Our flight-control group needs a small four-rotor craft to carry its navigation unit and test a flight model that includes rotor drag.
We fly it ourselves, outdoors on dry days, over grass and gravel.

1. One craft is to be built this year.
2. It carries our navigation unit: 40 x 38 x 22 mm, 55 g, 10 to 32 V, RS-422. The unit sits midway between the rotors and returns to its heading within 2 degrees after removal. Its 25 mm square satellite antenna needs a clear view of the sky.
3. It can lift another 0.1 kg of instruments.
4. It runs on 11.1 V packs, which we can charge. Without the extra instruments it hovers for 12 minutes and draws about 90 W.
5. Each rotor gives 6 N at full throttle. The rotors run in free air, as the model covers open rotors only.
6. With the rotors turning it stays within 800 x 800 mm and 350 mm high. Ready to fly, without the extra instruments, it weighs at most 1 kg.
7. The frame has no bending resonance below 40 Hz, so that it disturbs neither control nor measurements.
8. It lands on its feet at 0.5 m/s with the extra instruments aboard. Stones must not reach the battery.
9. The pilot arms and stops it by transmitter. If the onboard program hangs, motor power is cut within 1 s. Flight data go to our 868 MHz ground station.
10. A bent arm can be changed in the field with hand tools, leaving the electronics in place.
11. Parts cost at most EUR 1,000 without the navigation unit, with nothing spent on moulds or dies.
12. A university metal and electronics workshop builds it. It cannot cut or mould carbon fibre.

# The design

## What the flights ask for

I start from a mass budget of 780 g. Motors and propellers take 243 g, the battery 180 g, the navigation unit 55 g and the speed controllers 44 g. A metal frame, bare boards, fasteners and small electronics add about 395 g. The sum is about 0.92 kg before wiring, so I size for that, and for 1.02 kg with the extra instruments.

Hover then takes 0.92 x 9.81 / 4 = 2.26 N a rotor. Full thrust is 24 N, 2.4 times the loaded weight. Three cases size the structure: 6 N up at each motor, a touchdown at 0.5 m/s, and shaking from rotors that turn at up to 100 times a second.

## Rotors chosen for flight time

I choose 254 mm propellers with 230 mm from the craft's centre to each shaft. Neighbouring discs clear each other by 325 - 254 = 71 mm, and the swept width is 2 x (230 + 127) = 714 mm.

I estimate 3,640 rpm and 0.037 N m in hover, or 56 W at the four shafts. At 60% overall efficiency, that is 94 W from the pack. A 203 mm propeller would make a smaller craft, but ideal hover power rises as the diameter falls: about 118 W, and only 10 minutes from the same pack.

A 2,200 mAh pack holds 24.4 Wh. Using 80% of it gives 24.4 x 0.8 / 94 = 0.208 h, or 12.5 minutes.

## Direct drive

A motor of 750 rpm/V gives 12.7 mN m an ampere, so hover needs 2.9 A. Torque follows thrust: 6 N needs 0.037 x 6 / 2.26 = 0.098 N m at about 6,000 rpm. The motor gives 0.10 N m at its 8.5 A peak and is rated at 0.07 N m, so full thrust is for short bursts. A gearbox would allow a smaller motor, but adds wear, backlash and parts.

I buy hobby outrunners whole and balanced. A clip under the base passes the thrust to the motor's own bearing. Propellers turn in opposite senses on neighbouring arms, and their adapters have threads of the matching hand, so drag tightens every nut.

## A tower on a braced cross

One wide deck at arm height would put the battery and 34 A of motor current beside the navigation unit's magnetometers. I stack decks 85 to 88 mm square on four M3 rods instead. From the bottom come the battery tray, power board, two hub plates with the arms between them, flight board and top plate. The navigation unit sits on the upper hub plate, on the centre line and 42 mm above the power board. The satellite antenna has the top plate, with the radio whip at a corner.

With open sides, the tray would let in stones thrown up, and a pierced pack can burn. A wall of 0.5 mm nylon sheet therefore stands between the tray and the power board. It stands on the tray, round the rods' nuts, and one hook-and-loop strap round the wall and the tray's edge holds it, so it comes off for changing the pack. Two notches let the leads out, and begin 1 mm above the pack.

## Arms stiff enough in aluminium

Carbon fibre is out, so each arm is 7075-T6 tube, 8 wide x 12 high x 0.5 mm, with I = 376 mm4. From the hub's edge to the motor shaft is 187.5 mm. Under 6 N, the deflection is 6 x 187.5^3 / (3 x 71,700 x 376) = 0.49 mm. Stress at the outer hub bolt, less its hole, is about 23 MPa.

With 85 g at the motor, an arm held rigidly rings at about 60 Hz. The hub's give should bring this to about 54 Hz, to be tested. A round 10 x 0.5 mm tube reaches only 41 Hz before the hub gives, and has no flat for the motor. A square 10 x 10 x 1 mm tube reaches 69 Hz but adds 36 g to the craft.

The arm bolts stand 26 and 38 mm from the centre. Thrust puts 6 x 198 / 12 = 99 N along each hub plate. Two M2 bolts pressing with 300 N each grip with 180 N a face at a friction of 0.3. Thin braces, 5 mm tube with a 0.3 mm wall, join the arms 132 mm out and keep them square.

## Landing on wire

Each leg is 3 mm spring wire, sloping 41 degrees down to a foot 215 mm from the centre. I estimate 0.6 N/mm a leg with its socket. At 1.02 kg and 0.5 m/s, the legs give about 15 mm. The rubber buffers under the tray hang 32.5 mm over the floor and take harder landings. Legs 20 mm lower would be stiffer and give 10 mm, but leave only 2.5 mm for gravel.

Bare wire would sink into grass, so each leg ends in a printed foot 20 mm across. The foot weighs only 0.6 g, to keep the leg's resonance up: 0.34 N/mm across the leg and 3 g at its end give about 54 Hz.

At 32.5 mm a foot carries 20 N, and the wire sees about 900 MPa where it leaves the socket, which spring steel stands. That puts 20 x 183 / 12 = 305 N along each hub plate, more than the 180 N of grip, so an arm can slip by the play of its hub bolts. They need a look after a hard landing. Wire of 4 mm would be stiffer, pass more shock to the arms and add 30 g.

## Making one without tooling

The cost limit and the single craft rule out moulds of our own. Hub plates, tray, top plate, motor plates, saddle caps and the navigation unit's frame are flat, so they are laser-cut from 7075 sheet with every hole in place. Arms and braces are sawn from tube. A jig sets all six holes in an arm. The tray's wall is cut from nylon sheet with a knife and folded at the corners.

Leg sockets, feet and brace ends have slanting bores. Milling them would take several set-ups, so they are printed in PA12 powder, with 0.3 mm of play across each bore. Hub spacers and propeller adapters are turned. Motors, propellers, controllers and radios are catalogue parts.

## Power, signals and stopping

The pack feeds a fused power board and four speed controllers, 4 x 8.5 = 34 A at the peak. The pack can sag below 10 V, so the flight board raises its supply to 15 V for the navigation unit. Phase leads run along the tops of the arms to bullet plugs 156 mm out. The antenna's lead drops over the top plate's edge. The main plug hangs beside the tower, below the rotors.

The craft starts disarmed. The speed controllers cut motor power after 0.5 s without commands.

## Building it and changing an arm

The rods, spacers and hub plates go together first. The arms slide between the plates and are bolted, then come leg sockets, braces and motors. The power deck and tray go on from below, the navigation unit, flight board and top plate from above. Propellers, battery, the tray's wall, legs and feet follow, and the supply plugs are joined last.

To change an arm, unplug its leads and cut its ties. Take out two hub bolts, the brace bolt and the leg socket's bolt. The socket is 12 mm wide and the brace ends stand 8 mm apart, so the arm slides out through both and leaves them behind. Two more bolts move the motor to the new arm. The tower stays together.

## Check against the brief

- **One craft:** met; no piece that we make needs a mould or die.
- **Navigation unit:** position met, on the centre line; supply met, at 15 V; its data go to the flight board by RS-422. Its frame has 0.2 mm of play a side, which allows 0.67 degrees either way, or 1.3 of the 2 in all: met. The frame holds only the lowest 1 mm of the unit, so it must be pressed home on its tape. The antenna has its clear view from the top deck; only the thin whip and the ends of the four rods stand higher.
- **Extra 0.1 kg:** met, with 2.4 times the loaded weight in thrust. Hover drops to about 10 minutes.
- **11.1 V:** met; the pack is charged off the craft through its balance plug. **12 minutes at 90 W:** missed by estimate. The 12.5 minutes and 94 W leave out the wiring and 3 W for the flight board; with 25 g of wiring, they become 11.6 minutes and 101 W. The craft needs a larger pack for the time, and less weight elsewhere or more efficient motors for the power; both are then to be tested.
- **6 N a rotor in free air:** the motor's peak torque covers it by only 2%; thrust to be tested, and a stronger motor chosen if it falls short. Nothing encloses the rotors.
- **Size:** met, 714 of 800 mm wide and 309 of 350 mm high. **Mass:** about 0.92 kg by sum, 18% over my 780 g budget. The 1 kg limit leaves 80 g for wiring and the boards' components, which must be added up before release; to be weighed.
- **40 Hz:** estimated at 54 Hz for the arms and for the legs with their feet. Being so close, the two may pull the lower resonance down to about 50 Hz. The decks' sway on their rods must still be worked out; tap the finished frame to test all three. Hover turns the rotors at 60 Hz, close above the resonances of arms and legs, and full throttle may pass through others. The propellers must be balanced, and the arm tube or leg wire changed if tapping finds a resonance at hover speed.
- **Landing:** estimated at 15 of 32.5 mm on flat, firm ground when all four feet touch together, to be tested. That leaves 17 mm for gravel and for what the broad feet sink into grass; over larger stones the buffers or the tray touch too. A landing on one foot is harder, and its stroke has yet to be calculated.
- **Stones:** missed at the wall's notches. The tray is closed under the pack but for strap slots at its edges, and the wall closes its sides. A stone thrown up through a notch, 15 mm wide and 17.5 mm high, can bounce off the power board onto the pack, so both notches must be closed round their leads. The wall also keeps cooling air out, so the pack's temperature behind it has to be tested before release.
- **Arming and stopping:** by the pilot's transmitter, and by the controllers' time-out 0.5 s after a hang; both to be tested before the first flight. No switch disconnects the pack in the air.
- **868 MHz link:** radio and whip fitted; range to be tested.
- **Arm change:** met with six bolts and hand tools. An arm kinked between the hub and the braces won't slide through the leg socket or the brace ends, and must first be sawn through at the kink.
- **Cost:** not costed; all parts must be priced before release. Flat plates, sawn tube, printed fittings and hobby motors serve it, but a supplier must first be found for the thin 7075 tube. If nobody stocks it, the arms need another section, as a special one takes a die.
- **No carbon fibre worked:** met.

design.py (build123d, millimetres) builds the pieces and their assembly, and ends with product, the parts list, where each made piece names the folder of its shop programs. Its other words: bodies: what moves as one, the first standing still; joins: how the copies of a body hold; joints: a tree, each at 0 in the pose drawn; cables: drawn only; order: each copy with the way it comes from, and how far; show: about six seconds of the product at work; in_place: wound, tied or threaded where it sits; yearly: how many are made in a year; spec: the ratings, loads, sizes and flows of such a product; drives: what moves each axis; tools: tool points with their payload; balances: it walks, flies, swims or balances. Part 1 of 2:

FILE: design.py
"""Research quadrotor: a tower of decks on a braced cross, with four direct-drive outrunners."""
import math

from build123d import *


ARMS = (0, 90, 180, 270)
ROTOR_R = 230
ARM_Z = 124
ARM_W, ARM_H, ARM_WALL, ARM_CORNER = 8, 12, 0.5, 0.2
ARM_FROM, ARM_TO, ARM_HOLE = 22, 212, 2.1
ARM_BOTTOM, ARM_TOP = ARM_Z - ARM_H / 2, ARM_Z + ARM_H / 2
BRACE_D, BRACE_WALL, BRACE_R = 5, 0.3, 132
# The legs stand unloaded. Each gives about 0.6 N a mm: 4 mm under the craft's weight, 18 mm in a landing at 0.7 m/s
LEG_D, LEG_SLOPE, LEG_R, LEG_L = 3, 41, 72, 171
FOOT_D, FOOT_T, FOOT_FROM, FOOT_TO = 20, 1.5, 4.2, 12  # the bore for the leg runs between the last two, measured along it from the ground
LEG_FROM = ARM_Z / math.sin(math.radians(LEG_SLOPE)) - FOOT_FROM - LEG_L
FOOT_R = LEG_R + ARM_Z / math.tan(math.radians(LEG_SLOPE))

# Over the drag of their lock nuts, the upright bolts are tightened to 0.12 N m, and the level ones, which bear on nylon, to 0.04 N m
BOLT_D, BOLT_HOLE, BOLT_WASHER_T = 2, 2.2, 0.3
PRINT_PLAY = 0.3  # across a printed bore
HUB_BOLT_R = (26, 38)
SADDLE, SADDLE_CAP_T, SADDLE_R, SADDLE_BOLT_X = (20, ARM_W), 1.5, 202, 7  # where the motor plate sits on the arm, and the cap under it
KNOT_BACK, KNOT_NOSE, KNOT_PAD, KNOT_LIP, KNOT_WALL = 10, 7, 2.2, 1.2, 1.3  # brace end
KNOT_FROM, KNOT_TO, KNOT_BOLT_X = 10.5, 21.5, 3
SOCKET_W, SOCKET_H, SOCKET_CORNER, SOCKET_BACK, SOCKET_NOSE, SOCKET_SLIT, SOCKET_BOLT_X = 12, 15.6, 1.5, 2, 20, 1, 7  # leg socket
SOCKET_ROOT_D, SOCKET_TIP_D, SOCKET_FROM, SOCKET_TO = 10, 7, 9, 31

DECK, DECK_T, TOP_T, DECK_CORNER = 85, 1, 0.8, 2
ROD_D, ROD_HOLE, ROD_PITCH, ROD_L = 3, 3.2, 77, 212
WASHER_T, NUT_H = 0.5, 2.4
TRAY_Z, POWER_Z, FLIGHT_Z, TOP_Z = 40.5, 88.5, 186.5, 231  # undersides
BUFFER_D, BUFFER_H, BUFFER_THREAD = 8, 8, 3  # rubber buffers are the nuts under the tray, and take what the legs can't
ROD_TOP = TRAY_Z - BUFFER_THREAD + ROD_L
HUB_LOW_Z, HUB_HIGH_Z = ARM_BOTTOM - DECK_T, ARM_TOP
BOARD_T, FLIGHT_BOARD = 1.6, 88
POWER_T = 1.2
SPACER_D, SPACER_L = 5, ARM_H
HUB_WINDOW, HUB_WINDOW_PITCH, WINDOW_CORNER = (27, 27), 40, 6  # lightening holes in the lower hub plate
PAD_T, BATTERY_PAD_T = 1, 2

# Motor plate
MOUNT_W, MOUNT_T, MOUNT_TAIL, MOUNT_TAIL_W = 40, 1.5, 39, 9
MOUNT_RELIEF, MOUNT_VENTS = 8, (-90, 0, 90)  # room for the shaft's clip, and air for the windows of the motor's base
MOTOR_Z = ARM_TOP + MOUNT_T
MOTOR_HOLES = [(8, 45), (9.5, 135), (8, 225), (9.5, 315)]  # radius, angle: the standard 16 x 19 M3 pattern
MOTOR_SCREW_D, MOTOR_SCREW_PITCH, MOTOR_SCREW_HOLE = 3, 0.5, 3.2

# Motor: a hobby outrunner, bought whole and balanced
BASE_D, BASE_T, BASE_NECK_D = 30, 4.5, 11.5
BASE_WINDOW_D, BASE_WINDOW_R, LEAD_Z = 7, 10, 3.5
TUBE_TOP, BEARING_BORE, BEARING_D = 16, 3, 8
STATOR_D, STATOR_BORE, STATOR_Z, STATOR_H, TEETH = 28, 10, 10.5, 6, 12
TOOTH_W, SHOE_T, SLOT_MOUTH, YOKE_D = 2, 0.9, 1.8, 14
AIR_GAP = 0.25
MAGNETS, MAGNET_W, MAGNET_H, MAGNET_Z = 14, 5, 7, 10  # north and south in turn
BELL_D, BELL_BORE, BELL_INSIDE, BELL_Z, BELL_SEAM, BELL_TOP = 34, 32, 29, 8, 19.5, 22.5
CAP_FLAT_D, CAP_EDGE, CAP_WEB_Z, CAP_HUB_D, CAP_NOSE_D = 28, 1.2, 20.7, 9, 4.4
VENTS, VENT_D, VENT_R = 6, 7, 9.5
SHAFT_D, SHAFT_FROM, SHAFT_TO = 2.99, -1.5, 29
CLIP_D, CLIP_T = 6, 0.9
LEAD_IN = 0.3

# Propeller adapter; heights as for the motor
ADAPTER_D, ADAPTER_BEVEL, ADAPTER_TOP = 12, 1, 40
ADAPTER_BORE, ADAPTER_DRILL, ADAPTER_DEPTH = 3.01, 2.8, 7
STEM_D, STEM_PITCH, STEM_THREAD, STEM_CHAMFER = 5, 0.8, 7.5, 0.6
GRUB_D, GRUB_PITCH, GRUB_L, GRUB_Z = 3, 0.5, 4, 25.5  # two opposed set screws keep the balance
FLATS_AF, FLATS_L = 2.5, 4
PROP_Z, PROP_HUB_D, PROP_HUB_H, PROP_PITCH = 28.5, 12, 5, 114
PROP_WASHER_T, PROP_NUT_H = 1, 4.7
BLADE = [  # radius; leading edge ahead, trailing edge behind, seen from above; thickness
    (4, 3.2, 3.2, 3), (13, 4.2, 3.3, 3), (24, 6.8, 4.9, 2.7), (37, 9.4, 8.9, 2.4), (52, 10.8, 13.3, 2.1), (68, 11.2, 14.9, 2),
    (84, 10.7, 14.5, 1.8), (98, 9.5, 13.1, 1.5), (110, 7.8, 11, 1.3), (119, 5.8, 8.6, 1), (124.5, 3.6, 6.3, 0.9), (127, 1, 3.7, 0.7)]
BLADE_ANGLES = (93, 43, 118, 97)
SENSES = (-1, 1, -1, 1)  # seen from above, -1 is clockwise

# Electrics
VOLTS, MOTOR_AMPS = 11.1, 8.5
BATTERY, BATTERY_X = (48, 76, 26), -8
BATTERY_Z = TRAY_Z + DECK_T + BATTERY_PAD_T
BATTERY_TOP = BATTERY_Z + BATTERY[2]
STRAP_W, STRAP_T, STRAP_SLOT, SLOT_CORNER = 16, 1, (4, 20), 1.5
STRAP_SLOTS = [(BATTERY_X + side * (BATTERY[0] + STRAP_T) / 2, 0) for side in (-1, 1)]
WALL, WALL_T, WALL_CORNER, WALL_Z = DECK, 0.5, DECK_CORNER, TRAY_Z + DECK_T  # flush with the tray's edge, so that one strap goes round both
WALL_H = POWER_Z - WALL_Z - 0.5
WALL_NOTCH, WALL_NOTCHES = (15, WALL_Z + WALL_H - BATTERY_TOP - 1), (-27.5, 27.5)  # for the leads, above the pack
RECEIVER, RECEIVER_AT = (18, 42, 12), (30, -11)
RECEIVER_Z = TRAY_Z + DECK_T + PAD_T
NAV, NAV_PLAY = (40, 38, 22), 0.2
NAV_Z = HUB_HIGH_Z + DECK_T + PAD_T
FRAME_T, FRAME_RIM, FRAME_EAR = 2, 3, 7  # locating frame of the navigation unit
PATCH, PATCH_H, PATCH_PAD = 25, 7, 37
WHIP_AT, WHIP_H, WHIP_STUD, WHIP_HOLE = (30, 29), 77, 4, 4.2
ESC, ESC_AT = (32, 22, 7), (24, 19)  # speed controller of the +x arm
ESC_Z = POWER_Z + POWER_T + PAD_T
ESC_TIE_X, ESC_TIE_HOLE = 28, 3.2
ESC_PADS = {"plus": (-1, 26), "minus": (-1, 19), "bus": (-1, 12)}
MAIN_PADS = {"plus": (-24, -37), "minus": (-1, -37)}
MAIN_D, RELIEF_AT = 3.6, (39.5, -30)  # the main leads, 2.5 mm2, are tied to the board through this hole
LOGIC_PADS = {"plus": (37, -19), "minus": (37, -24)}
BUS_PAD = (-37, 22)
SOCKETS = {"supply": (17, -39, 0), "nav": (-9, -39, 0), "bus": (-39, 24, 90), "receiver": (39, 22, 90)}  # under the flight board: x, y, angle
WAYS = {"supply": 2, "nav": 6, "bus": 3, "receiver": 3}
PLUG_PITCH, PLUG_H = 2.5, 10
BULK_AT, BULK_D, BULK_H = (30, -33), 10, 21
RADIO_AT, RADIO_ROWS, RADIO_WAYS, RADIO_PITCH = (8, 22), 22, 10, 2
WIRE_D, BULLET_D, BULLET_L, BULLET_R = 2.2, 4.4, 20, 156
TIE_W, TIE_T, TIE_R = 2.5, 0.9, (102, 110)
MAIN_PLUG, MAIN_PLUG_AT, MAIN_PLUG_TURN = (15, 15, 8), (79, -42, 104), -70
LOGIC_PLUG, LOGIC_PLUG_AT = (4, 7, 14), (71, -53, 90)

LOW = (Align.CENTER, Align.CENTER, Align.MIN)
HIGH = (Align.CENTER, Align.CENTER, Align.MAX)
RODS = [(sx * ROD_PITCH / 2, sy * ROD_PITCH / 2) for sx, sy in ((1, 1), (-1, 1), (-1, -1), (1, -1))]
BRACE_L = round(BRACE_R * math.sqrt(2) - 2 * KNOT_FROM - 0.6)
SADDLE_BOLTS = [(-SADDLE_BOLT_X, 0), (SADDLE_BOLT_X, 0)]
UPRIGHT_HOLES = [*HUB_BOLT_R, *(SADDLE_R + x for x, _ in SADDLE_BOLTS)]
LEVEL_HOLES = [LEG_R + SOCKET_BOLT_X, BRACE_R + KNOT_BOLT_X]  # in the arm's neutral plane
HUB_WINDOWS = [(sx * HUB_WINDOW_PITCH / 2, sy * HUB_WINDOW_PITCH / 2) for sx in (-1, 1) for sy in (-1, 1)]
ESC_TIE_HOLES = [(ESC_TIE_X, ESC_AT[1] + side * (ESC[1] + TIE_T) / 2) for side in (-1, 1)]


def polar(radius, angle):
    return radius * math.cos(math.radians(angle)), radius * math.sin(math.radians(angle))


def turned(point, angle):
    """A point of the +x arm, carried round to the arm at that angle."""
    c, s = polar(1, angle)
    return (point[0] * c - point[1] * s, point[0] * s + point[1] * c, *point[2:])


FRAME_BOLTS, RIM_BOLTS = ([polar(r, a) for a in ARMS] for r in HUB_BOLT_R)
HUB_BOLTS = FRAME_BOLTS + RIM_BOLTS
OCTAGON = MOUNT_W / 2 * math.tan(math.radians(22.5))
MOUNT_HALF = [(MOUNT_W / 2, OCTAGON), (OCTAGON, MOUNT_W / 2), (-OCTAGON, MOUNT_W / 2), (-MOUNT_W / 2 - 1, OCTAGON + 5), (-MOUNT_TAIL, MOUNT_TAIL_W / 2)]
MOUNT_OUTLINE = MOUNT_HALF + [(x, -y) for x, y in reversed(MOUNT_HALF)]
FRAME_X, FRAME_Y, EAR_R = NAV[0] / 2 + FRAME_RIM, NAV[1] / 2 + FRAME_RIM, HUB_BOLT_R[0] + FRAME_EAR / 2
FRAME_HALF = [(EAR_R, FRAME_EAR / 2), (FRAME_X, FRAME_EAR / 2), (FRAME_X, FRAME_Y), (FRAME_EAR / 2, FRAME_Y), (FRAME_EAR / 2, EAR_R)]
FRAME_HALF += [(-x, y) for x, y in reversed(FRAME_HALF)]
FRAME_OUTLINE = FRAME_HALF + [(-x, -y) for x, y in FRAME_HALF]
FRAME_WINDOW = (NAV[0] + 2 * NAV_PLAY, NAV[1] + 2 * NAV_PLAY)


# ---------------------------------------------------------------- cross

def make_arm():
    with BuildPart() as arm:
        with BuildSketch(Plane.YZ.offset(ARM_FROM)):
            RectangleRounded(ARM_W, ARM_H, ARM_CORNER)
            Rectangle(ARM_W - 2 * ARM_WALL, ARM_H - 2 * ARM_WALL, mode=Mode.SUBTRACT)
        extrude(amount=ARM_TO - ARM_FROM)
        with Locations([(x, 0) for x in UPRIGHT_HOLES]):
            Hole(ARM_HOLE / 2)
        with Locations(Plane.XZ), Locations([(x, 0) for x in LEVEL_HOLES]):
            Hole(ARM_HOLE / 2)
    return arm.part


def make_brace():
    with BuildPart() as brace:
        with BuildSketch(Plane.YZ):
            Circle(BRACE_D / 2)
            Circle(BRACE_D / 2 - BRACE_WALL, mode=Mode.SUBTRACT)
        extrude(amount=BRACE_L / 2, both=True)
    return brace.part


def make_leg():
    with BuildPart() as leg:
        with BuildSketch(Plane.YZ):
            Circle(LEG_D / 2)
        extrude(amount=LEG_L)
    return leg.part


def make_saddle_cap():
    """It leads the nuts' load into the side walls of the arm."""
    with BuildPart() as cap:
        with BuildSketch():
            RectangleRounded(*SADDLE, DECK_CORNER)
            with Locations(SADDLE_BOLTS):
                Circle(BOLT_HOLE / 2, mode=Mode.SUBTRACT)
        extrude(amount=SADDLE_CAP_T)
    return cap.part


def make_brace_end():
    """Bonded on a brace, it lies against the arm's +y side, between two lips; the origin is where the brace's axis meets the arm's."""
    bore, side, gap = BRACE_D + PRINT_PLAY, ARM_W / 2, (ARM_H + PRINT_PLAY) / 2
    along = Rot(0, 0, 135) * Plane.YZ.location
    with BuildPart() as end:
        with Locations(along):
            Cylinder(bore / 2 + KNOT_WALL, KNOT_TO, align=LOW)
        split(bisect_by=Plane.XZ.offset(-side), keep=Keep.BOTTOM)
        with BuildSketch(Plane.YZ.offset(-KNOT_BACK)):
            half = [(side + KNOT_PAD, gap + KNOT_LIP - LEAD_IN), (side + KNOT_PAD - LEAD_IN, gap + KNOT_LIP), (side - KNOT_LIP, gap + KNOT_LIP),
                    (side - KNOT_LIP, gap + LEAD_IN), (side - KNOT_LIP + LEAD_IN, gap), (side, gap)]
            Polygon(*half, *[(y, -z) for y, z in reversed(half)], align=None)
        extrude(amount=KNOT_BACK + KNOT_NOSE)
        with Locations(along * Pos(0, 0, KNOT_TO)):
            CounterSinkHole(bore / 2, bore / 2 + LEAD_IN, KNOT_TO - KNOT_FROM, 90)
        with Locations(Plane.XZ), Locations((KNOT_BOLT_X, 0)):
            Hole((BOLT_D + PRINT_PLAY) / 2)
    return end.part


def make_leg_socket():
    """A rectangular sleeve, slit on top: its bolt pins it to the arm and draws its cheeks onto the flats. The origin is where the leg's axis meets the arm's."""
    down, bore, leg = Rot(0, LEG_SLOPE, 0) * Plane.YZ.location, (ARM_W + PRINT_PLAY, ARM_H + PRINT_PLAY), LEG_D + PRINT_PLAY
    middle = (0, PRINT_PLAY / 2)  # the floor of the bore bears on the arm
    with BuildPart() as socket:
        with BuildSketch(Plane.YZ.offset(SOCKET_BACK)), Locations(middle):
            RectangleRounded(SOCKET_W, SOCKET_H, SOCKET_CORNER)
        extrude(amount=SOCKET_NOSE - SOCKET_BACK)
        with Locations(down * Pos(0, 0, SOCKET_FROM)):
            Cone(SOCKET_ROOT_D / 2, SOCKET_TIP_D / 2, SOCKET_TO - SOCKET_FROM, align=LOW)
        with Locations(down * Pos(0, 0, SOCKET_TO)):
            CounterSinkHole(leg / 2, leg / 2 + LEAD_IN, SOCKET_TO - LEG_FROM, 90)
        with BuildSketch(Plane.YZ), Locations(middle):
            Rectangle(*bore)
        extrude(amount=SOCKET_TO, both=True, mode=Mode.SUBTRACT)
        chamfer([edge for face in socket.faces().filter_by(Plane.YZ) for wire in face.inner_wires() for edge in wire.edges()], LEAD_IN)
        Box(2 * SOCKET_TO, SOCKET_SLIT, SOCKET_H, align=LOW, mode=Mode.SUBTRACT)
        with Locations(Plane.XZ), Locations((SOCKET_BOLT_X, 0)):
            Hole((BOLT_D + PRINT_PLAY) / 2)
    return socket.part


def make_foot():
    """A broad disc, flat on the ground, with a slanting bore for the leg. The origin is where the leg's axis meets the ground."""
    up, bore = Rot(0, 180 + LEG_SLOPE, 0) * Plane.YZ.location, LEG_D + PRINT_PLAY
    with BuildPart() as foot:
        with Locations(up * Pos(0, 0, -FOOT_FROM)):
            Cylinder(bore / 2 + KNOT_WALL, FOOT_FROM + FOOT_TO, align=LOW)
        split(bisect_by=Plane.XY, keep=Keep.TOP)
        Cone(FOOT_D / 2 - FOOT_T, FOOT_D / 2, FOOT_T, align=LOW)
        with Locations(up * Pos(0, 0, FOOT_TO)):
            CounterSinkHole(bore / 2, bore / 2 + LEAD_IN, FOOT_TO - FOOT_FROM, 90)
    return foot.part


MOUNT_HOLES = {MOUNT_RELIEF: [(0, 0)], BASE_WINDOW_D: [polar(BASE_WINDOW_R, a) for a in MOUNT_VENTS], MOTOR_SCREW_HOLE: [polar(*hole) for hole in MOTOR_HOLES],
               BOLT_HOLE: [(x + SADDLE_R - ROTOR_R, y) for x, y in SADDLE_BOLTS]}


def make_motor_plate():
    with BuildPart() as plate:
        with BuildSketch():
            Polygon(*MOUNT_OUTLINE, align=None)
            fillet(vertices(), DECK_CORNER)
            for d, spots in MOUNT_HOLES.items():
                with Locations(spots):
                    Circle(d / 2, mode=Mode.SUBTRACT)
        extrude(amount=MOUNT_T)
    return plate.part


# ---------------------------------------------------------------- tower

def deck(side=DECK):
    with BuildSketch() as outline:
        RectangleRounded(side, side, DECK_CORNER)
        with Locations(RODS):
            Circle(ROD_HOLE / 2, mode=Mode.SUBTRACT)
    return outline.sketch


def make_upper_hub_plate():
    with BuildPart() as plate:
        extrude(deck(), amount=DECK_T)
        with Locations(HUB_BOLTS):
            Hole(BOLT_HOLE / 2)
    return plate.part


def make_lower_hub_plate():
    with BuildPart() as plate:
        extrude(deck(), amount=DECK_T)
        with Locations(HUB_BOLTS):
            Hole(BOLT_HOLE / 2)
        with BuildSketch(), Locations(HUB_WINDOWS):
            RectangleRounded(*HUB_WINDOW, WINDOW_CORNER)
        extrude(amount=DECK_T, mode=Mode.SUBTRACT)
    return plate.part


def make_top_plate():
    """The ground plane of both antennas; it is left bare under the whip's flange and nut."""
    with BuildPart() as plate:
        extrude(deck(), amount=TOP_T)
        with Locations(WHIP_AT):
            Hole(WHIP_HOLE / 2)
    return plate.part


def make_battery_tray():
    """Shut under the pack, so that no stone reaches it."""
    with BuildPart() as tray:
        extrude(deck(), amount=DECK_T)
        with BuildSketch(), Locations(STRAP_SLOTS):
            RectangleRounded(*STRAP_SLOT, SLOT_CORNER)
        extrude(amount=DECK_T, mode=Mode.SUBTRACT)
    return tray.part


def make_tray_wall():
    """A sheet wound round the nuts between tray and power board; it keeps stones from the pack's sides."""
    with BuildPart() as wall:
        with BuildSketch():
            RectangleRounded(WALL, WALL, WALL_CORNER)
            RectangleRounded(WALL - 2 * WALL_T, WALL - 2 * WALL_T, WALL_CORNER - WALL_T, mode=Mode.SUBTRACT)
        extrude(amount=WALL_H)
        with Locations([(WALL / 2, y, WALL_H) for y in WALL_NOTCHES]):
            Box(4 * WALL_T, *WALL_NOTCH, align=HIGH, mode=Mode.SUBTRACT)
    return wall.part


def make_locating_frame():
    with BuildPart() as frame:
        with BuildSketch():
            Polygon(*FRAME_OUTLINE, align=None)
            fillet(vertices(), DECK_CORNER)
            RectangleRounded(*FRAME_WINDOW, DECK_CORNER, mode=Mode.SUBTRACT)
            with Locations(FRAME_BOLTS):
                Circle(BOLT_HOLE / 2, mode=Mode.SUBTRACT)
        extrude(amount=FRAME_T)
    return frame.part


def make_hub_spacer():
    with BuildPart() as spacer:
        Cylinder(SPACER_D / 2, SPACER_L, align=LOW)
        chamfer(spacer.edges().filter_by(GeomType.CIRCLE), LEAD_IN)
        Hole(ROD_HOLE / 2)
    return spacer.part


def make_flight_board():
    with BuildPart() as board:
        extrude(deck(FLIGHT_BOARD), amount=BOARD_T)
    return board.part


def make_power_board():
    with BuildPart() as board:
        extrude(deck(), amount=POWER_T)
        with Locations(RELIEF_AT, *[turned(hole, a) for a in ARMS for hole in ESC_TIE_HOLES]):
            Hole(ESC_TIE_HOLE / 2)
    return board.part


PADS = {  # size, corner radius, thickness
    "battery": (BATTERY[:2], 3, BATTERY_PAD_T), "nav": ((NAV[0] - 2, NAV[1] - 2), 3, PAD_T), "patch": ((PATCH_PAD, PATCH_PAD), 9, PAD_T), "unit": ((16, 28), 3, PAD_T)}


def pad(name):
    """Foam tape: double-sided, but for the battery's, which sticks to the tray only."""
    size, corner, thick = PADS[name]
    with BuildPart() as foam:
        with BuildSketch():
            RectangleRounded(*size, corner)
        extrude(amount=thick)
    return foam.part


def make_battery_pad():
    return pad("battery")


def make_navigation_pad():
    return pad("nav")


def make_patch_pad():
    return pad("patch")


def make_unit_pad():
    return pad("unit")


# ---------------------------------------------------------------- motor

def make_motor_base():
    with BuildPart() as base:
        with BuildSketch(Plane.XZ):
            Polygon((BEARING_BORE / 2, 0), (BASE_D / 2, 0), (BASE_D / 2, BASE_T - LEAD_IN), (BASE_D / 2 - LEAD_IN, BASE_T), (BASE_NECK_D / 2, BASE_T),
                    (BASE_NECK_D / 2, STATOR_Z), (STATOR_BORE / 2, STATOR_Z), (STATOR_BORE / 2, TUBE_TOP), (BEARING_BORE / 2, TUBE_TOP), align=None)
        revolve(axis=Axis.Z)
        with BuildSketch():
            with PolarLocations(BASE_WINDOW_R, 4):
                Circle(BASE_WINDOW_D / 2)
            with Locations((-BASE_WINDOW_R, 0)):  # the leads leave through this window
                Rectangle(BASE_D / 2, BASE_WINDOW_D, align=(Align.MAX, Align.CENTER))
            with Locations([polar(*hole) for hole in MOTOR_HOLES]):
                Circle(MOTOR_SCREW_D / 2)
        extrude(amount=BASE_T, mode=Mode.SUBTRACT)
        with BuildSketch():  # the lower bearing's shield lies back between its rings
            Circle(BEARING_D / 2 - 0.6)
            Circle(BEARING_BORE / 2 + 0.7, mode=Mode.SUBTRACT)
        extrude(amount=LEAD_IN, mode=Mode.SUBTRACT)
    return base.part


def make_motor_bell():
    """Vented cap, steel ring, magnets and their retaining ring."""
    bore, inside, outside, hub_z = SHAFT_D / 2, BELL_INSIDE / 2, BELL_D / 2, MAGNET_Z + MAGNET_H
    with BuildPart() as bell:
        with BuildSketch(Plane.XZ):
            Polygon((bore, TUBE_TOP), (CAP_NOSE_D / 2, TUBE_TOP), (CAP_NOSE_D / 2, hub_z), (CAP_HUB_D / 2, hub_z), (CAP_HUB_D / 2, CAP_WEB_Z),
                    (inside, CAP_WEB_Z), (inside, hub_z), (BELL_BORE / 2, hub_z), (BELL_BORE / 2, MAGNET_Z), (inside, MAGNET_Z), (inside, BELL_Z), (outside, BELL_Z),
                    (outside, BELL_SEAM - LEAD_IN), (outside - LEAD_IN, BELL_SEAM), (outside, BELL_SEAM + LEAD_IN),
                    (outside, BELL_TOP - CAP_EDGE), (CAP_FLAT_D / 2, BELL_TOP), (bore, BELL_TOP), align=None)
        revolve(axis=Axis.Z)
        with PolarLocations(VENT_R, VENTS):
            Hole(VENT_D / 2)
        with BuildSketch(Plane.XY.offset(MAGNET_Z)):
            with PolarLocations(BELL_BORE / 2, MAGNETS):
                Rectangle(MAGNET_W, MAGNET_W)
            Circle(BELL_BORE / 2, mode=Mode.INTERSECT)
            Circle(STATOR_D / 2 + AIR_GAP, mode=Mode.SUBTRACT)
        extrude(amount=MAGNET_H)
    return bell.part


def make_shaft():
    with BuildPart() as shaft:
        with Locations((0, 0, SHAFT_FROM)):
            Cylinder(SHAFT_D / 2, SHAFT_TO - SHAFT_FROM, align=LOW)
        chamfer(shaft.edges().filter_by(GeomType.CIRCLE), LEAD_IN)
        Cylinder(CLIP_D / 2, CLIP_T, align=HIGH)  # clip and shim, which carry the thrust
        with Locations((0, 0, GRUB_Z)), PolarLocations(FLATS_AF / 2, 2):  # flats for the set screws
            Box(SHAFT_D, SHAFT_D, FLATS_L, align=(Align.MIN, Align.CENTER, Align.CENTER), mode=Mode.SUBTRACT)
    return shaft.part


def make_propeller_adapter():
    """The same shape takes a right-hand or a left-hand thread, so that drag tightens each nut."""
    with BuildPart() as adapter:
        with BuildSketch(Plane.XZ):
            Polygon((0, BELL_TOP), (ADAPTER_D / 2 - ADAPTER_BEVEL, BELL_TOP), (ADAPTER_D / 2, BELL_TOP + ADAPTER_BEVEL), (ADAPTER_D / 2, PROP_Z), (STEM_D / 2, PROP_Z),
                    (STEM_D / 2, ADAPTER_TOP - STEM_CHAMFER), (STEM_D / 2 - STEM_CHAMFER, ADAPTER_TOP), (0, ADAPTER_TOP), align=None)
        revolve(axis=Axis.Z)
        with Locations(Plane((0, 0, BELL_TOP), z_dir=(0, 0, -1))):
            CounterSinkHole(ADAPTER_BORE / 2, ADAPTER_BORE / 2 + LEAD_IN, ADAPTER_DEPTH, 90)
            Hole(ADAPTER_DRILL / 2, ADAPTER_DEPTH + 0.5)
        with Locations((0, 0, GRUB_Z)):
            Cylinder(GRUB_D / 2, ADAPTER_D, rotation=(0, 90, 0), mode=Mode.SUBTRACT)
    return adapter.part


def make_left_hand_adapter():
    return make_propeller_adapter()


def make_stator_core():
    with BuildPart() as core:
        with BuildSketch(Plane.XY.offset(STATOR_Z)):
            Circle(STATOR_D / 2)
            Circle(STATOR_D / 2 - SHOE_T, mode=Mode.SUBTRACT)
            with PolarLocations(STATOR_D / 2, TEETH, 180 / TEETH):
                Rectangle(4 * SHOE_T, SLOT_MOUTH, mode=Mode.SUBTRACT)
            with PolarLocations((STATOR_D - SHOE_T) / 2, TEETH):
                Rectangle(STATOR_D / 4, TOOTH_W, align=(Align.MAX, Align.CENTER))
            Circle(YOKE_D / 2)
            Circle(STATOR_BORE / 2, mode=Mode.SUBTRACT)
        extrude(amount=STATOR_H)
    return core.part


def make_stator_winding():
    """Twelve coils, the ring of their links, and the sleeved root of the three leads."""
    with BuildPart() as coil:
        for radius, build in ((YOKE_D / 2 + 0.4, 0.8), (STATOR_D / 2 - 1.6, 2)):
            with BuildSketch(Plane.YZ.offset(radius)), Locations((0, STATOR_Z + STATOR_H / 2)):
                RectangleRounded(TOOTH_W + 2 * build, STATOR_H + 2 * build, build + 0.4)
        loft()
        with Locations((0, 0, STATOR_Z)):
            Box(STATOR_D, TOOTH_W, STATOR_H, align=LOW, mode=Mode.SUBTRACT)
    with BuildPart() as winding:
        with PolarLocations(0, TEETH):
            add(coil.part)
        with BuildSketch(Plane.XY.offset(STATOR_Z - 1.6)):
            Circle(BASE_WINDOW_R - 0.5)
            Circle(BASE_WINDOW_R - 2, mode=Mode.SUBTRACT)
        extrude(amount=1)
        with Locations((-BASE_WINDOW_R - 0.5, 0, LEAD_Z - 1.3)):
            Box(4, BASE_WINDOW_D - 0.8, STATOR_Z - LEAD_Z, align=LOW)
    return winding.part


def propeller(sense):
    """Two blades of even pitch; sense 1 lifts when it turns anticlockwise, seen from above."""
    with BuildPart() as blade:
        for radius, ahead, behind, thick in BLADE:
            slope = min(PROP_PITCH / (2 * math.pi * radius) + 0.05, 0.3 + radius / 40)
            chord = ahead + behind
            at = lambda share, lift: (sense * (ahead - share * chord), (ahead - share * chord) * slope + lift + 0.16 * chord * share * (1 - share))
            with BuildSketch(Plane.YZ.offset(radius).shift_origin((radius, 0, PROP_HUB_H / 2))):
                with BuildLine():
                    form = ((0.04, 0.26), (0.15, 0.44), (0.35, 0.5), (0.65, 0.36), (1, 0.1))
                    upper, lower = ([at(share, way * half * thick) for share, half in form] for way in (1, -1))
                    Spline(at(0, 0), *upper)
                    Line(upper[-1], lower[-1])
                    Spline(at(0, 0), *lower)
                make_face()
        loft()
    with BuildPart() as prop:
        Cylinder(PROP_HUB_D / 2, PROP_HUB_H, align=LOW)
        with PolarLocations(0, 2):
            add(blade.part)
        Hole(STEM_D / 2 + 0.05)
    return prop.part


def make_clockwise_propeller():
    return propeller(-1)


def make_anticlockwise_propeller():
    return propeller(1)


# ---------------------------------------------------------------- bought electrics

def case(size, radius):
    with BuildPart() as box:
        Box(*size, align=LOW)
        fillet(box.edges(), radius)
    return box.part


BATTERY_LEADS = (-BATTERY[0] / 2 + 12, -BATTERY[1] / 2 + 8, BATTERY[2] + 2.2)


def make_battery():
    with BuildPart() as pack:
        add(case(BATTERY, 3))
        with Locations((BATTERY_LEADS[0] - 4, BATTERY_LEADS[1], BATTERY[2] - 1)):  # taped root of the leads
            add(case((8, 10, 5.5), 0.8))
            with Locations((9, 12, 1)):  # balance plug, JST XH with 4 ways, taped down until the pack is charged
                Box(12.3, 7.5, 4.1, align=LOW)
    return pack.part


def make_strap():
    high = BATTERY_TOP - TRAY_Z
    with BuildPart() as strap:
        with BuildSketch(Plane.XZ), Locations((0, high / 2)):
            RectangleRounded(BATTERY[0] + 2 * STRAP_T, high + 2 * STRAP_T, 1.5 + STRAP_T)
            RectangleRounded(BATTERY[0], high, 1.5, mode=Mode.SUBTRACT)
        extrude(amount=STRAP_W / 2, both=True)
    return strap.part


def make_wall_strap():
    with BuildPart() as strap:
        with BuildSketch():
            RectangleRounded(WALL + 2 * STRAP_T, WALL + 2 * STRAP_T, WALL_CORNER + STRAP_T)
            RectangleRounded(WALL, WALL, WALL_CORNER, mode=Mode.SUBTRACT)
        extrude(amount=STRAP_W)
    return strap.part


NAV_SMA, NAV_DATA = (-NAV[0] / 2 - 9, -10, 14), (-10, -NAV[1] / 2 - 7, 12)


def make_navigation_unit():
    with BuildPart() as unit:
        with BuildSketch():
            RectangleRounded(*NAV[:2], 3)
        extrude(amount=NAV[2])
        chamfer(unit.faces().sort_by(Axis.Z)[-1].edges(), 0.8)
        with Locations((0, 0, NAV[2])), GridLocations(NAV[0] - 8, NAV[1] - 8, 2, 2):  # recesses of the lid's screws
            Hole(1.8, 0.6)
        with BuildSketch(Plane.YZ.offset(NAV_SMA[0])), Locations(NAV_SMA[1:]):  # SMA jack with its plug
            RegularPolygon(4, 6, major_radius=False)
        extrude(amount=10)
        with Locations(NAV_DATA):  # keyed socket for supply and RS-422, with its plug
            Box(15, 8, 6, align=(Align.CENTER, Align.MIN, Align.CENTER))
    return unit.part


def make_gps_patch():
    with BuildPart() as patch:
        Box(PATCH - 2, PATCH - 2, PATCH_H - 4, align=LOW)  # shield of the amplifier
        with BuildSketch(Plane.XY.offset(PATCH_H - 4)):
            RectangleRounded(PATCH, PATCH, 3)
        extrude(amount=4)
        with Locations((0, 0, PATCH_H)):
            Box(PATCH - 5, PATCH - 5, 0.2, align=LOW)
            with Locations((1.5, -1.5)):  # feed point
                Cylinder(1.6, 1, align=LOW)
    return patch.part


WHIP_STUD_L = 7


def make_whip():
    with BuildPart() as whip:
        Cylinder(WHIP_STUD / 2, WHIP_STUD_L, align=HIGH)
        Cylinder(3, 3, align=LOW)
        Cylinder(0.9, WHIP_H, align=LOW)
        with Locations((0, 0, WHIP_H)):
            Cylinder(2, 12, align=HIGH)
        fillet(whip.edges().filter_by(GeomType.CIRCLE).sort_by(Axis.Z)[-1], 1.2)
    return whip.part


RADIO_H = 8


def make_radio():
    """A module on two socket strips of ten ways."""
    with BuildPart() as radio:
        with GridLocations(0, RADIO_ROWS, 1, 2):
            Box(RADIO_WAYS * RADIO_PITCH + 0.4, 2.4, RADIO_H - 3, align=LOW)
        with BuildSketch(Plane.XY.offset(RADIO_H - 3)):
            Polygon((-17, -12.2), (11, -12.2), (16, -6), (16, 6), (11, 12.2), (-17, 12.2), align=None)
        extrude(amount=1)
        with Locations((-3, 0, RADIO_H - 2)):
            Box(22, 18, 2, align=LOW)
        with Locations((12, 0, RADIO_H - 2)):
            Cylinder(1.5, 2, align=LOW)
    return radio.part


def make_receiver():
    with BuildPart() as receiver:
        add(case(RECEIVER, 1))
        with Locations((0, RECEIVER[1] / 2 - 1, RECEIVER[2] / 2)):  # plug of the pulse output
            Box(8, 9, 3, align=(Align.CENTER, Align.MIN, Align.CENTER))
    return receiver.part


def make_speed_controller():
    """A sleeved board; the six transistors and the capacitor stand out under the sleeve."""
    with BuildPart() as esc:
        add(case(ESC, 1.5))
        with Locations((-ESC[0] / 2 + 5, 0, ESC[2] + 1)):
            Cylinder(4, 16, rotation=(90, 0, 0))
        with Locations((ESC_TIE_X - ESC_AT[0], 0, ESC[2])), GridLocations(9, 6, 2, 3):
            Box(5, 4.5, 0.8, align=LOW)
    return esc.part


def plug(name):
    """Keyed socket with its plug in it; it hangs under z = 0."""
    length = (WAYS[name] + 1) * PLUG_PITCH
    with BuildPart() as housing:
        Box(length, 5.8, 7, align=HIGH)
        Box(length - 1.6, 4.2, PLUG_H, align=HIGH)
        with Locations((0, -2.9, -2)):
            Box(length - 4, 1.2, 5, align=HIGH, mode=Mode.SUBTRACT)
    return housing.part


def make_bulk_capacitor():
    with BuildPart() as can:
        Cylinder(BULK_D / 2, BULK_H, align=HIGH)
        fillet(can.edges().filter_by(GeomType.CIRCLE), 0.8)
    return can.part


def make_bullet_plug():
    with BuildPart() as bullet:
        Cylinder(BULLET_D / 2, BULLET_L, rotation=(0, 90, 0))
        chamfer(bullet.edges().filter_by(GeomType.CIRCLE), 1)
    return bullet.part


def make_main_plug():
    """One half of the polarised battery plug, from its mating face along x."""
    with BuildPart() as half:
        with BuildSketch(Plane.YZ):
            Rectangle(*MAIN_PLUG[1:])
            fillet(vertices().group_by(Axis.Y)[-1], 3)
        extrude(amount=MAIN_PLUG[0])
    return half.part


def make_logic_plug():
    with BuildPart() as pair:
        Box(*LOGIC_PLUG)
        Box(LOGIC_PLUG[0] + 2, LOGIC_PLUG[1] + 2, LOGIC_PLUG[2] / 2, align=HIGH)
    return pair.part


# Where the three phase leads and their plugs lie on an arm: y, and z over its axis
LANES = [(side * WIRE_D, (ARM_H + WIRE_D) / 2 + 0.05) for side in (-1, 0, 1)]
BULLET_LIFT = (ARM_H + BULLET_D) / 2
BULLETS = [(-BULLET_D / 2, BULLET_LIFT), (0, BULLET_LIFT + BULLET_D * math.sqrt(3) / 2), (BULLET_D / 2, BULLET_LIFT)]


def band(circles, grow):
    """The outline of a band drawn round circles (x, y, radius), given anticlockwise."""
    corners = []
    for (x0, y0, r0), (x1, y1, r1) in zip(circles, circles[1:] + circles[:1]):
        out = math.degrees(math.atan2(y1 - y0, x1 - x0) - math.acos((r0 - r1) / math.hypot(x1 - x0, y1 - y0)))
        corners.append([Vector(x, y) + Vector(polar(r + grow, out)) for x, y, r in ((x0, y0, r0), (x1, y1, r1))])
    with BuildSketch() as outline:
        with BuildLine():
            for (start, end), (after, _) in zip(corners, corners[1:] + corners[:1]):
                Line(start, end)
                TangentArc(end, after, tangent=end - start)
        make_face()
    return outline.sketch


def tie(circles, head):
    """A cable tie round the x axis."""
    with BuildPart() as loop:
        extrude(Plane.YZ * (band(circles, TIE_T) - band(circles, 0)), amount=TIE_W / 2, both=True)
        with Locations((0, *head)):
            Box(4, 4, 3, align=HIGH)
    return loop.part


def arm_corner(side, level):
    return side * (ARM_W / 2 - ARM_CORNER), level * (ARM_H / 2 - ARM_CORNER), ARM_CORNER


def arm_tie(circles):
    """Round the arm's lower corners and what lies on top of it."""
    return tie([arm_corner(-1, -1), arm_corner(1, -1), *circles], (0, -ARM_H / 2 - 0.2))


def make_lead_tie():
    return arm_tie([arm_corner(1, 1), *[(y, z, WIRE_D / 2 + 0.05) for y, z in (LANES[-1], LANES[0])], arm_corner(-1, 1)])


def make_plug_tie():
    return arm_tie([(y, z, BULLET_D / 2) for y, z in reversed(BULLETS)])


def make_controller_tie():
    y, top = ESC[1] / 2 - 0.5, POWER_T + PAD_T + ESC[2] - 0.5
    return tie([(-y, 0.5, 0.5), (y, 0.5, 0.5), (y, top, 0.5), (-y, top, 0.5)], (0, -0.2))


RELIEF_LANES = {"plus": (4.85, 0.6), "minus": (2.1, 3.1)}  # the main leads in their tie: out from its hole, and over the board's underside


def make_relief_tie():
    return tie([(TIE_T / 2 + 0.5, 0.5, 0.5), *[(*lane, MAIN_D / 2 + 0.05) for lane in RELIEF_LANES.values()]], (1, -0.4))


# ---------------------------------------------------------------- standard parts

def ring(bore, outside, thick):
    with BuildPart() as part:
        Cylinder(outside / 2, thick, align=LOW)
        Hole(bore / 2)
    return part.part


def nut(d, flats, high):
    with BuildPart() as part:
        with BuildSketch():
            RegularPolygon(flats / 2, 6, major_radius=False)
        extrude(amount=high)
        with BuildSketch(Plane.XZ):
            Polygon((d / 2, 0), (flats / 2, 0), (flats * 0.6, flats * 0.06), (flats * 0.6, high - flats * 0.06), (flats / 2, high), (d / 2, high), align=None)
        revolve(axis=Axis.Z, mode=Mode.INTERSECT)
    return part.part


def lock_nut(d, flats, hexagon, high):
    with BuildPart() as part:
        add(nut(d, flats, hexagon))
        with Locations((0, 0, hexagon)):  # collar of the nylon insert
            Cone(0.475 * flats, 0.4 * flats, high - hexagon, align=LOW)
        Hole(d / 2)
    return part.part


def screw(d, length, head_d, head_h, key, edge):
    with BuildPart() as part:
        Cylinder(head_d / 2, head_h, align=LOW)
        fillet(part.edges().sort_by(Axis.Z)[-1], edge)
        Cylinder(d / 2, length, align=HIGH)
        chamfer(part.edges().sort_by(Axis.Z)[0], 0.12 * d)
        with BuildSketch(Plane.XY.offset(head_h)):
            RegularPolygon(key / 2, 6, major_radius=False)
        extrude(amount=-0.55 * head_h, mode=Mode.SUBTRACT)
    return part.part


def make_set_screw():
    with BuildPart() as grub:
        Cylinder(GRUB_D / 2, GRUB_L, align=HIGH)
        chamfer(grub.edges().sort_by(Axis.Z)[0], 0.12 * GRUB_D)
        with BuildSketch():
            RegularPolygon(GRUB_D / 4, 6, major_radius=False)
        extrude(amount=-1.2, mode=Mode.SUBTRACT)
    return grub.part


def make_rod():
    with BuildPart() as rod:
        Cylinder(ROD_D / 2, ROD_L, align=HIGH)
        chamfer(rod.edges().filter_by(GeomType.CIRCLE), LEAD_IN)
    return rod.part


def make_buffer():
    """It hangs under z = 0; a tapped insert is bonded into its top."""
    with BuildPart() as buffer:
        Cylinder(BUFFER_D / 2, BUFFER_H, align=HIGH)
        fillet(buffer.edges().sort_by(Axis.Z)[0], 1)
        Hole(ROD_D / 2, BUFFER_THREAD + 0.5)
    return buffer.part


if __name__ == "__main__":
    FLIP = Rot(180, 0, 0)
    arms = [Rot(0, 0, a) * Pos(0, 0, ARM_Z) for a in ARMS]
    motors = [Rot(0, 0, a) * Pos(ROTOR_R, 0, MOTOR_Z) for a in ARMS]
    rotors = [Pos(*polar(ROTOR_R, a), MOTOR_Z) * Rot(0, 0, blade) for a, blade in zip(ARMS, BLADE_ANGLES)]
    quarters = [Rot(0, 0, a) for a in ARMS]
    # The decks on the rods, from the bottom up: underside and top. The tray lies on the buffers
    stacks = [(TRAY_Z, TRAY_Z + DECK_T), (POWER_Z, POWER_Z + POWER_T), (HUB_LOW_Z, HUB_HIGH_Z + DECK_T), (FLIGHT_Z, FLIGHT_Z + BOARD_T), (TOP_Z, TOP_Z + TOP_T)]
    faces = [Pos(x, y, z) * way for low, high in stacks for z, way in ((low, FLIP), (high, Rot())) for x, y in RODS if z != TRAY_Z]
    saddle_bolts = [arm * Pos(SADDLE_R + x, y) for arm in arms for x, y in SADDLE_BOLTS]
    # The level bolts of the leg sockets, then of the brace ends: where their heads and their nuts bear
    heads, tails = ([arm * Pos(r, 0) * Rot(side, 0, 0) * Pos(0, 0, half) for r, half in zip(LEVEL_HOLES, (SOCKET_W / 2, ARM_W / 2 + KNOT_PAD)) for arm in arms] for side in (90, -90))
    sockets = {name: Pos(x, y, FLIGHT_Z) * Rot(0, 0, angle) for name, (x, y, angle) in SOCKETS.items()}
    main_plug = Pos(MAIN_PLUG_AT) * Rot(0, 0, MAIN_PLUG_TURN)

    arm_tube, brace, leg, rod, buffer = make_arm(), make_brace(), make_leg(), make_rod(), make_buffer()
    brace_end, leg_socket, foot = make_brace_end(), make_leg_socket(), make_foot()
    saddle_cap, motor_plate, spacer = make_saddle_cap(), make_motor_plate(), make_hub_spacer()
    base, core, winding, bell, shaft = make_motor_base(), make_stator_core(), make_stator_winding(), make_motor_bell(), make_shaft()
    adapter, left_adapter, grub = make_propeller_adapter(), make_left_hand_adapter(), make_set_screw()
    clockwise, anticlockwise = make_clockwise_propeller(), make_anticlockwise_propeller()
    esc, unit_pad, bullet, three_way = make_speed_controller(), make_unit_pad(), make_bullet_plug(), plug("bus")
    lead_tie, plug_tie, esc_tie, plug_half = make_lead_tie(), make_plug_tie(), make_controller_tie(), make_main_plug()
    long_bolt, short_bolt = (screw(BOLT_D, length, 3.8, 2, 1.5, 0.2) for length in (20, 16))
    motor_screw = screw(MOTOR_SCREW_D, 6, 5.7, 1.65, 2, 1.4)
    clamp_nut, rod_nut, prop_nut = lock_nut(BOLT_D, 4, 1.6, 2.2), nut(ROD_D, 5.5, NUT_H), nut(STEM_D, 8, PROP_NUT_H)
    rod_washer, prop_washer, bolt_washer = ring(3.2, 6, WASHER_T), ring(5.3, 10, PROP_WASHER_T), ring(BOLT_HOLE, 5, BOLT_WASHER_T)

    assembly = Compound(children=[
        Pos(0, 0, HUB_LOW_Z) * make_lower_hub_plate(),  # Lower hub plate-1
        Pos(0, 0, HUB_HIGH_Z) * make_upper_hub_plate(),  # Upper hub plate-1
        *[arm * arm_tube for arm in arms],  # Arm
        *[Pos(x, y, HUB_LOW_Z + DECK_T) * spacer for x, y in RODS],  # Hub spacer
        Pos(0, 0, HUB_HIGH_Z + DECK_T) * make_locating_frame(),  # Locating frame-1
        *[arm * Pos(LEG_R, 0) * leg_socket for arm in arms],  # Leg socket
        *[arm * Pos(LEG_R, 0) * Rot(0, LEG_SLOPE, 0) * Pos(LEG_FROM, 0) * leg for arm in arms],  # Leg
        *[quarter * Pos(FOOT_R, 0) * foot for quarter in quarters],  # Foot
        *[arm * Pos(BRACE_R, 0) * way * brace_end for way in (Rot(), FLIP) for arm in arms],  # Brace end
        *[arm * Pos(BRACE_R / 2, BRACE_R / 2) * Rot(0, 0, 135) * brace for arm in arms],  # Brace
        *[arm * Pos(SADDLE_R, 0, -ARM_H / 2 - SADDLE_CAP_T) * saddle_cap for arm in arms],  # Saddle cap
        *[motor * Pos(0, 0, -MOUNT_T) * motor_plate for motor in motors],  # Motor plate
        *[place * Pos(0, 0, BOLT_WASHER_T) * short_bolt for place in heads],  # Short bolt
        *[place * Pos(0, 0, MOTOR_Z - ARM_Z) * long_bolt for place in saddle_bolts],  # Long bolt
        *[Pos(x, y, HUB_HIGH_Z + DECK_T + FRAME_T) * long_bolt for x, y in FRAME_BOLTS],  # Long bolt
        *[Pos(x, y, HUB_HIGH_Z + DECK_T) * long_bolt for x, y in RIM_BOLTS],  # Long bolt
        *[place * bolt_washer for place in heads + tails],  # Bolt washer
        *[Pos(x, y, HUB_LOW_Z) * FLIP * clamp_nut for x, y in HUB_BOLTS],  # Clamp nut
        *[place * Pos(0, 0, BOLT_WASHER_T) * clamp_nut for place in tails],  # Clamp nut
        *[place * Pos(0, 0, -ARM_H / 2 - SADDLE_CAP_T) * FLIP * clamp_nut for place in saddle_bolts],  # Clamp nut
        *[motor * base for motor in motors],  # Motor base
        *[motor * Pos(*polar(*hole), -MOUNT_T) * FLIP * motor_screw for motor in motors for hole in MOTOR_HOLES],  # Motor screw
        *[motor * core for motor in motors],  # Stator core
        *[motor * winding for motor in motors],  # Stator winding
        *[rotor * shaft for rotor in rotors],  # Shaft
        *[rotor * bell for rotor in rotors],  # Motor bell
        *[rotor * left_adapter for rotor in rotors[0::2]],  # Left-hand adapter
        *[rotor * adapter for rotor in rotors[1::2]],  # Propeller adapter
        *[rotor * Rot(0, 0, a) * Pos(FLATS_AF / 2 + GRUB_L, 0, GRUB_Z) * Rot(0, 90, 0) * grub for rotor in rotors for a in (0, 180)],  # Set screw
        *[rotor * Pos(0, 0, PROP_Z) * clockwise for rotor in rotors[0::2]],  # Clockwise propeller
        *[rotor * Pos(0, 0, PROP_Z) * anticlockwise for rotor in rotors[1::2]],  # Anticlockwise propeller
        *[rotor * Pos(0, 0, PROP_Z + PROP_HUB_H) * prop_washer for rotor in rotors],  # Propeller washer
        *[rotor * Pos(0, 0, PROP_Z + PROP_HUB_H + PROP_WASHER_T) * prop_nut for rotor in rotors[0::2]],  # Left-hand nut
        *[rotor * Pos(0, 0, PROP_Z + PROP_HUB_H + PROP_WASHER_T) * prop_nut for rotor in rotors[1::2]],  # Propeller nut
        *[Pos(x, y, ROD_TOP) * rod for x, y in RODS],  # Tower rod
        *[face * rod_washer for face in faces],  # Tower washer
        *[face * Pos(0, 0, WASHER_T) * rod_nut for face in faces],  # Tower nut
        *[Pos(x, y, TRAY_Z) * buffer for x, y in RODS],  # Buffer
        Pos(0, 0, TRAY_Z) * make_battery_tray(),  # Battery tray-1
        Pos(BATTERY_X, 0, BATTERY_Z - BATTERY_PAD_T) * make_battery_pad(),  # Battery pad-1
        Pos(BATTERY_X, 0, BATTERY_Z) * make_battery(),  # Battery-1
        Pos(BATTERY_X, 0, TRAY_Z) * make_strap(),  # Strap-1
        Pos(0, 0, WALL_Z) * make_tray_wall(),  # Tray wall-1
        Pos(0, 0, TRAY_Z) * make_wall_strap(),  # Wall strap-1
        Pos(*RECEIVER_AT, RECEIVER_Z) * make_receiver(),  # Receiver-1
        Pos(0, 0, POWER_Z) * make_power_board(),  # Power board-1
        *[quarter * Pos(*ESC_AT, ESC_Z - PAD_T) * Rot(0, 0, 90) * unit_pad for quarter in quarters],  # Unit pad
        Pos(*RECEIVER_AT, RECEIVER_Z - PAD_T) * unit_pad,  # Unit pad-5
        *[quarter * Pos(*ESC_AT, ESC_Z) * esc for quarter in quarters],  # Speed controller
        *[quarter * Pos(ESC_TIE_X, ESC_AT[1], POWER_Z) * esc_tie for quarter in quarters],  # Controller tie
        Pos(0, 0, NAV_Z - PAD_T) * make_navigation_pad(),  # Navigation pad-1
        Pos(0, 0, NAV_Z) * make_navigation_unit(),  # Navigation unit-1
        Pos(0, 0, FLIGHT_Z) * make_flight_board(),  # Flight board-1
        Pos(*RADIO_AT, FLIGHT_Z + BOARD_T) * make_radio(),  # Radio-1
        Pos(*BULK_AT, FLIGHT_Z) * make_bulk_capacitor(),  # Bulk capacitor-1
        sockets["supply"] * plug("supply"),  # Supply plug-1
        sockets["nav"] * plug("nav"),  # Navigation plug-1
        sockets["bus"] * three_way,  # Signal plug-1
        sockets["receiver"] * three_way,  # Signal plug-2
        Pos(0, 0, TOP_Z) * make_top_plate(),  # Top plate-1
        Pos(0, 0, TOP_Z + TOP_T) * make_patch_pad(),  # Patch pad-1
        Pos(0, 0, TOP_Z + TOP_T + PAD_T) * make_gps_patch(),  # GPS patch-1
        Pos(*WHIP_AT, TOP_Z + TOP_T) * make_whip(),  # Whip antenna-1
        Pos(*WHIP_AT, TOP_Z) * FLIP * lock_nut(WHIP_STUD, 7, 3.2, 5),  # Whip nut-1
        *[arm * Pos(BULLET_R, y, z) * bullet for arm in arms for y, z in BULLETS],  # Bullet plug
        *[arm * Pos(BULLET_R, 0) * plug_tie for arm in arms],  # Plug tie
        *[arm * Pos(r, 0) * lead_tie for arm in arms for r in TIE_R],  # Lead tie
        Pos(*RELIEF_AT, POWER_Z) * Rot(0, 0, -90) * make_relief_tie(),  # Relief tie-1
        main_plug * Rot(0, 0, 180) * plug_half,  # Main plug-1
        main_plug * plug_half,  # Battery plug-1
        Pos(LOGIC_PLUG_AT) * make_logic_plug(),  # Logic plug-1
    ])


def copies(piece, *numbers):
    return [f"{piece}-{n}" for n in numbers]


def span(piece, first, count):
    return copies(piece, *range(first, first + count))


def made(folder, material, finish, **more):
    return {"folder": folder, "material": material, "finish": finish, **more}


def bought(name, finish, material, grams, **more):
    return {"bought": name, "finish": finish, "material": material, "grams": grams, **more}


def thread(male, d, pitch, start, end, **more):
    return {"male": male, "d": d, "pitch": pitch, "from": start, "to": end, **more}


def adapter_threads(**hand):
    return [thread(True, STEM_D, STEM_PITCH, [0, 0, ADAPTER_TOP - STEM_THREAD], [0, 0, ADAPTER_TOP], **hand),
            thread(False, GRUB_D, GRUB_PITCH, [-ADAPTER_D / 2, 0, GRUB_Z], [ADAPTER_D / 2, 0, GRUB_Z])]


def put(what, way, travel):
    return {"put": what, "from": list(way), "travel": travel}


UP, DOWN = (0, 0, 1), (0, 0, -1)

LEG_WAY = (math.cos(math.radians(LEG_SLOPE)), 0, -math.sin(math.radians(LEG_SLOPE)))
FOUR = (1, 2, 3, 4)
OUT = {n: turned((1, 0, 0), a) for n, a in zip(FOUR, ARMS)}
PROPELLERS, ADAPTERS, PROP_NUTS = (
    [f"{piece}-{n}" for n in (1, 2) for piece in hands]
    for hands in (("Clockwise propeller", "Anticlockwise propeller"), ("Left-hand adapter", "Propeller adapter"), ("Left-hand nut", "Propeller nut")))
BLACK, ANODISED, SHEET = "#1c1c1e plastic", "black anodised", "aluminium 7075-T6"
MOTOR = "brushless outrunner motor 34 x 22.5, 12 coils, 14 poles, 750 rpm/V, 11.1 V 8.5 A, 3 mm shaft"
MOTOR_PARTS = ("Motor base", "Stator core", "Stator winding", "Motor bell", "Shaft")


def rotor_copies(n):
    return [*(f"{piece}-{n}" for piece in ("Shaft", "Motor bell", "Propeller washer")), *span("Set screw", 2 * n - 1, 2), PROPELLERS[n - 1], ADAPTERS[n - 1], PROP_NUTS[n - 1]]


def brace_ends(n):
    return copies("Brace end", n, n % 4 + 5)


def arm_joins(n):
    return [
        [f"Leg-{n}", f"Leg socket-{n}", "glue"],
        [f"Foot-{n}", f"Leg-{n}", "glue"],
        [f"Leg socket-{n}", f"Arm-{n}", "clamp"],
        *([end, f"Brace-{n}", "glue"] for end in brace_ends(n)),
        [f"Unit pad-{n}", "Power board-1", "glue"],
        [f"Speed controller-{n}", f"Unit pad-{n}", "glue"],
        [f"Controller tie-{n}", f"Speed controller-{n}", "tie"],
        *([name, f"Arm-{n}", "tie"] for name in (f"Plug tie-{n}", *span("Lead tie", 2 * n - 1, 2))),
        *([f"Plug tie-{n}", name, "tie"] for name in span("Bullet plug", 3 * n - 2, 3)),
    ]


def level_bolt(k):
    """Bolt k of the eight that cross the arms level, with a washer under its head and one under its nut."""
    near, far = (turned((0, side, 0), ARMS[(k - 1) % 4]) for side in (-1, 1))
    return [
        {"group": f"level bolt {k}", "steps": [{"put": [f"Short bolt-{k}"]}, put([f"Bolt washer-{k}"], far, 18)]},
        put([f"@level bolt {k}"], near, 18),
        put([f"Bolt washer-{8 + k}"], far, 5),
        put([f"Clamp nut-{8 + k}"], far, 5),
    ]


def brace_steps(n):
    """A brace with its two ends wedges into the corner between two arms."""
    angle = ARMS[n - 1]
    return [
        {"group": f"brace {n}", "steps": [{"put": [f"Brace-{n}"]}, *(put([end], turned(X, angle + way), 15) for end, way in zip(brace_ends(n), (-45, 135)))]},
        put([f"@brace {n}"], turned(X, angle + 45), 15),
    ]


def motor_steps(n):
    low, high = 2 * n - 1, 2 * n
    return [
        {"group": f"mount {n}", "steps": [{"put": [f"Motor plate-{n}"]}, put(copies("Long bolt", low, high), UP, 25)]},
        put([f"@mount {n}"], UP, 25),
        put([f"Saddle cap-{n}"], DOWN, 10),
        put(span("Clamp nut", 16 + low, 2), DOWN, 5),
        put([f"{piece}-{n}" for piece in MOTOR_PARTS], UP, 20),
        put(span("Motor screw", 4 * n - 3, 4), DOWN, 15),
        put([ADAPTERS[n - 1]], UP, 15),
        *(put([f"Set screw-{k}"], turned((way, 0, 0), BLADE_ANGLES[n - 1]), 20) for k, way in ((low, 1), (high, -1))),
    ]


def fix(level, side, way, travel):
    """Washers, then nuts, against one side (0 below, 1 above) of a deck; under the tray, the buffers."""
    first = 8 * level + 4 * side - 3
    return [put(span(piece, first, 4), way, travel) for piece in ("Tower washer", "Tower nut")] if first > 0 else [put(span("Buffer", 1, 4), way, travel)]


def mount_deck(level, name, way, travel):
    """A deck slides along the rods to the nuts that wait for it, and is locked from the other side."""
    near = int(way == DOWN)
    return [*reversed(fix(level, near, way, travel)), put([name], way, travel), *fix(level, 1 - near, way, travel)]


COLOURS = {"red": "#c8302c", "black": "#161616", "yellow": "#d8d060", "white": "#dcdad4", "grey": "#b4b4b8", "blue": "#4f74a8", "brown": "#8a4a38"}


def cable(d, colour, *points):
    """Points on the frame: (x, y, z), or (x, y, z, direction)."""
    return {"d": d, "finish": f"{COLOURS[colour]} plastic", "through": [["frame", list(p[:3]), *([list(p[3])] if len(p) > 3 else [])] for p in points]}


def on_arm(angle, *points):
    return [(*turned(p[:3], angle), *([turned(p[3], angle)] if len(p) > 3 else [])) for p in points]


X, BACK = (1, 0, 0), (-1, 0, 0)
BOARD_TOP, ESC_MID = POWER_Z + POWER_T, ESC_Z + ESC[2] / 2 + 2
PLUG_Z = FLIGHT_Z - PLUG_H
LEAD_COLOURS = [("blue", ("black", "yellow", "red")), ("brown", ("yellow", "black", "red")), ("grey", ("yellow", "red", "black")), ("grey", ("yellow", "black", "red"))]


def drive_cables(angle, colour, tints):
    """Supply and bus of one speed controller, its three phase leads, and the motor's own leads."""
    inner, outer = ESC_AT[0] - ESC[0] / 2, ESC_AT[0] + ESC[0] / 2
    runs = [cable(d, tint, *on_arm(angle, (*ESC_PADS[name], BOARD_TOP, UP), (inner, ESC_PADS[name][1], ESC_MID, X)))
            for name, d, tint in (("plus", 1.8, "red"), ("minus", 1.8, "black"), ("bus", 1.4, "white"))]
    for k, ((y, z), (by, bz), tint, arch) in enumerate(zip(LANES, BULLETS, tints, (0, 2, 0))):
        side = k - 1
        runs.append(cable(WIRE_D, colour, *on_arm(
            angle, (outer, ESC_AT[1] + 5 * side, ESC_MID - 2, X), (49, 23 + 2.5 * side, 106, UP), (51, 20 + 2.4 * side, ARM_Z - 2), (59 + side, 8 + 2.4 * side, ARM_TOP + 3),
            (LEG_R + SOCKET_BACK, y, ARM_TOP + 4, X), (LEG_R + SOCKET_NOSE, y, ARM_TOP + 3.8, X), (TIE_R[0], y, ARM_Z + z, X), (TIE_R[1], y, ARM_Z + z, X),
            (BRACE_R - KNOT_BACK, y, ARM_TOP + 2.6, X), (BRACE_R, y, ARM_TOP + 2.6 + arch / 4), (BULLET_R - BULLET_L / 2, by, ARM_Z + bz + 0.4, X))))
        runs.append(cable(WIRE_D, tint, *on_arm(
            angle, (BULLET_R + BULLET_L / 2, by, ARM_Z + bz, X), (179, 1.6 * y, ARM_TOP + 6 + arch), (194, 1.4 * y, MOTOR_Z + 6.5 + arch),
            (ROTOR_R - BELL_D / 2 - 3, y, MOTOR_Z + LEAD_Z + 0.5), (ROTOR_R - BASE_WINDOW_R - 2.5, y, MOTOR_Z + LEAD_Z, X))))
    return runs


PLUG_WAY = turned(X, MAIN_PLUG_TURN)


def at_plug(along, across, up=0):
    return tuple(a + b for a, b in zip(MAIN_PLUG_AT, turned((along, across, up), MAIN_PLUG_TURN)))
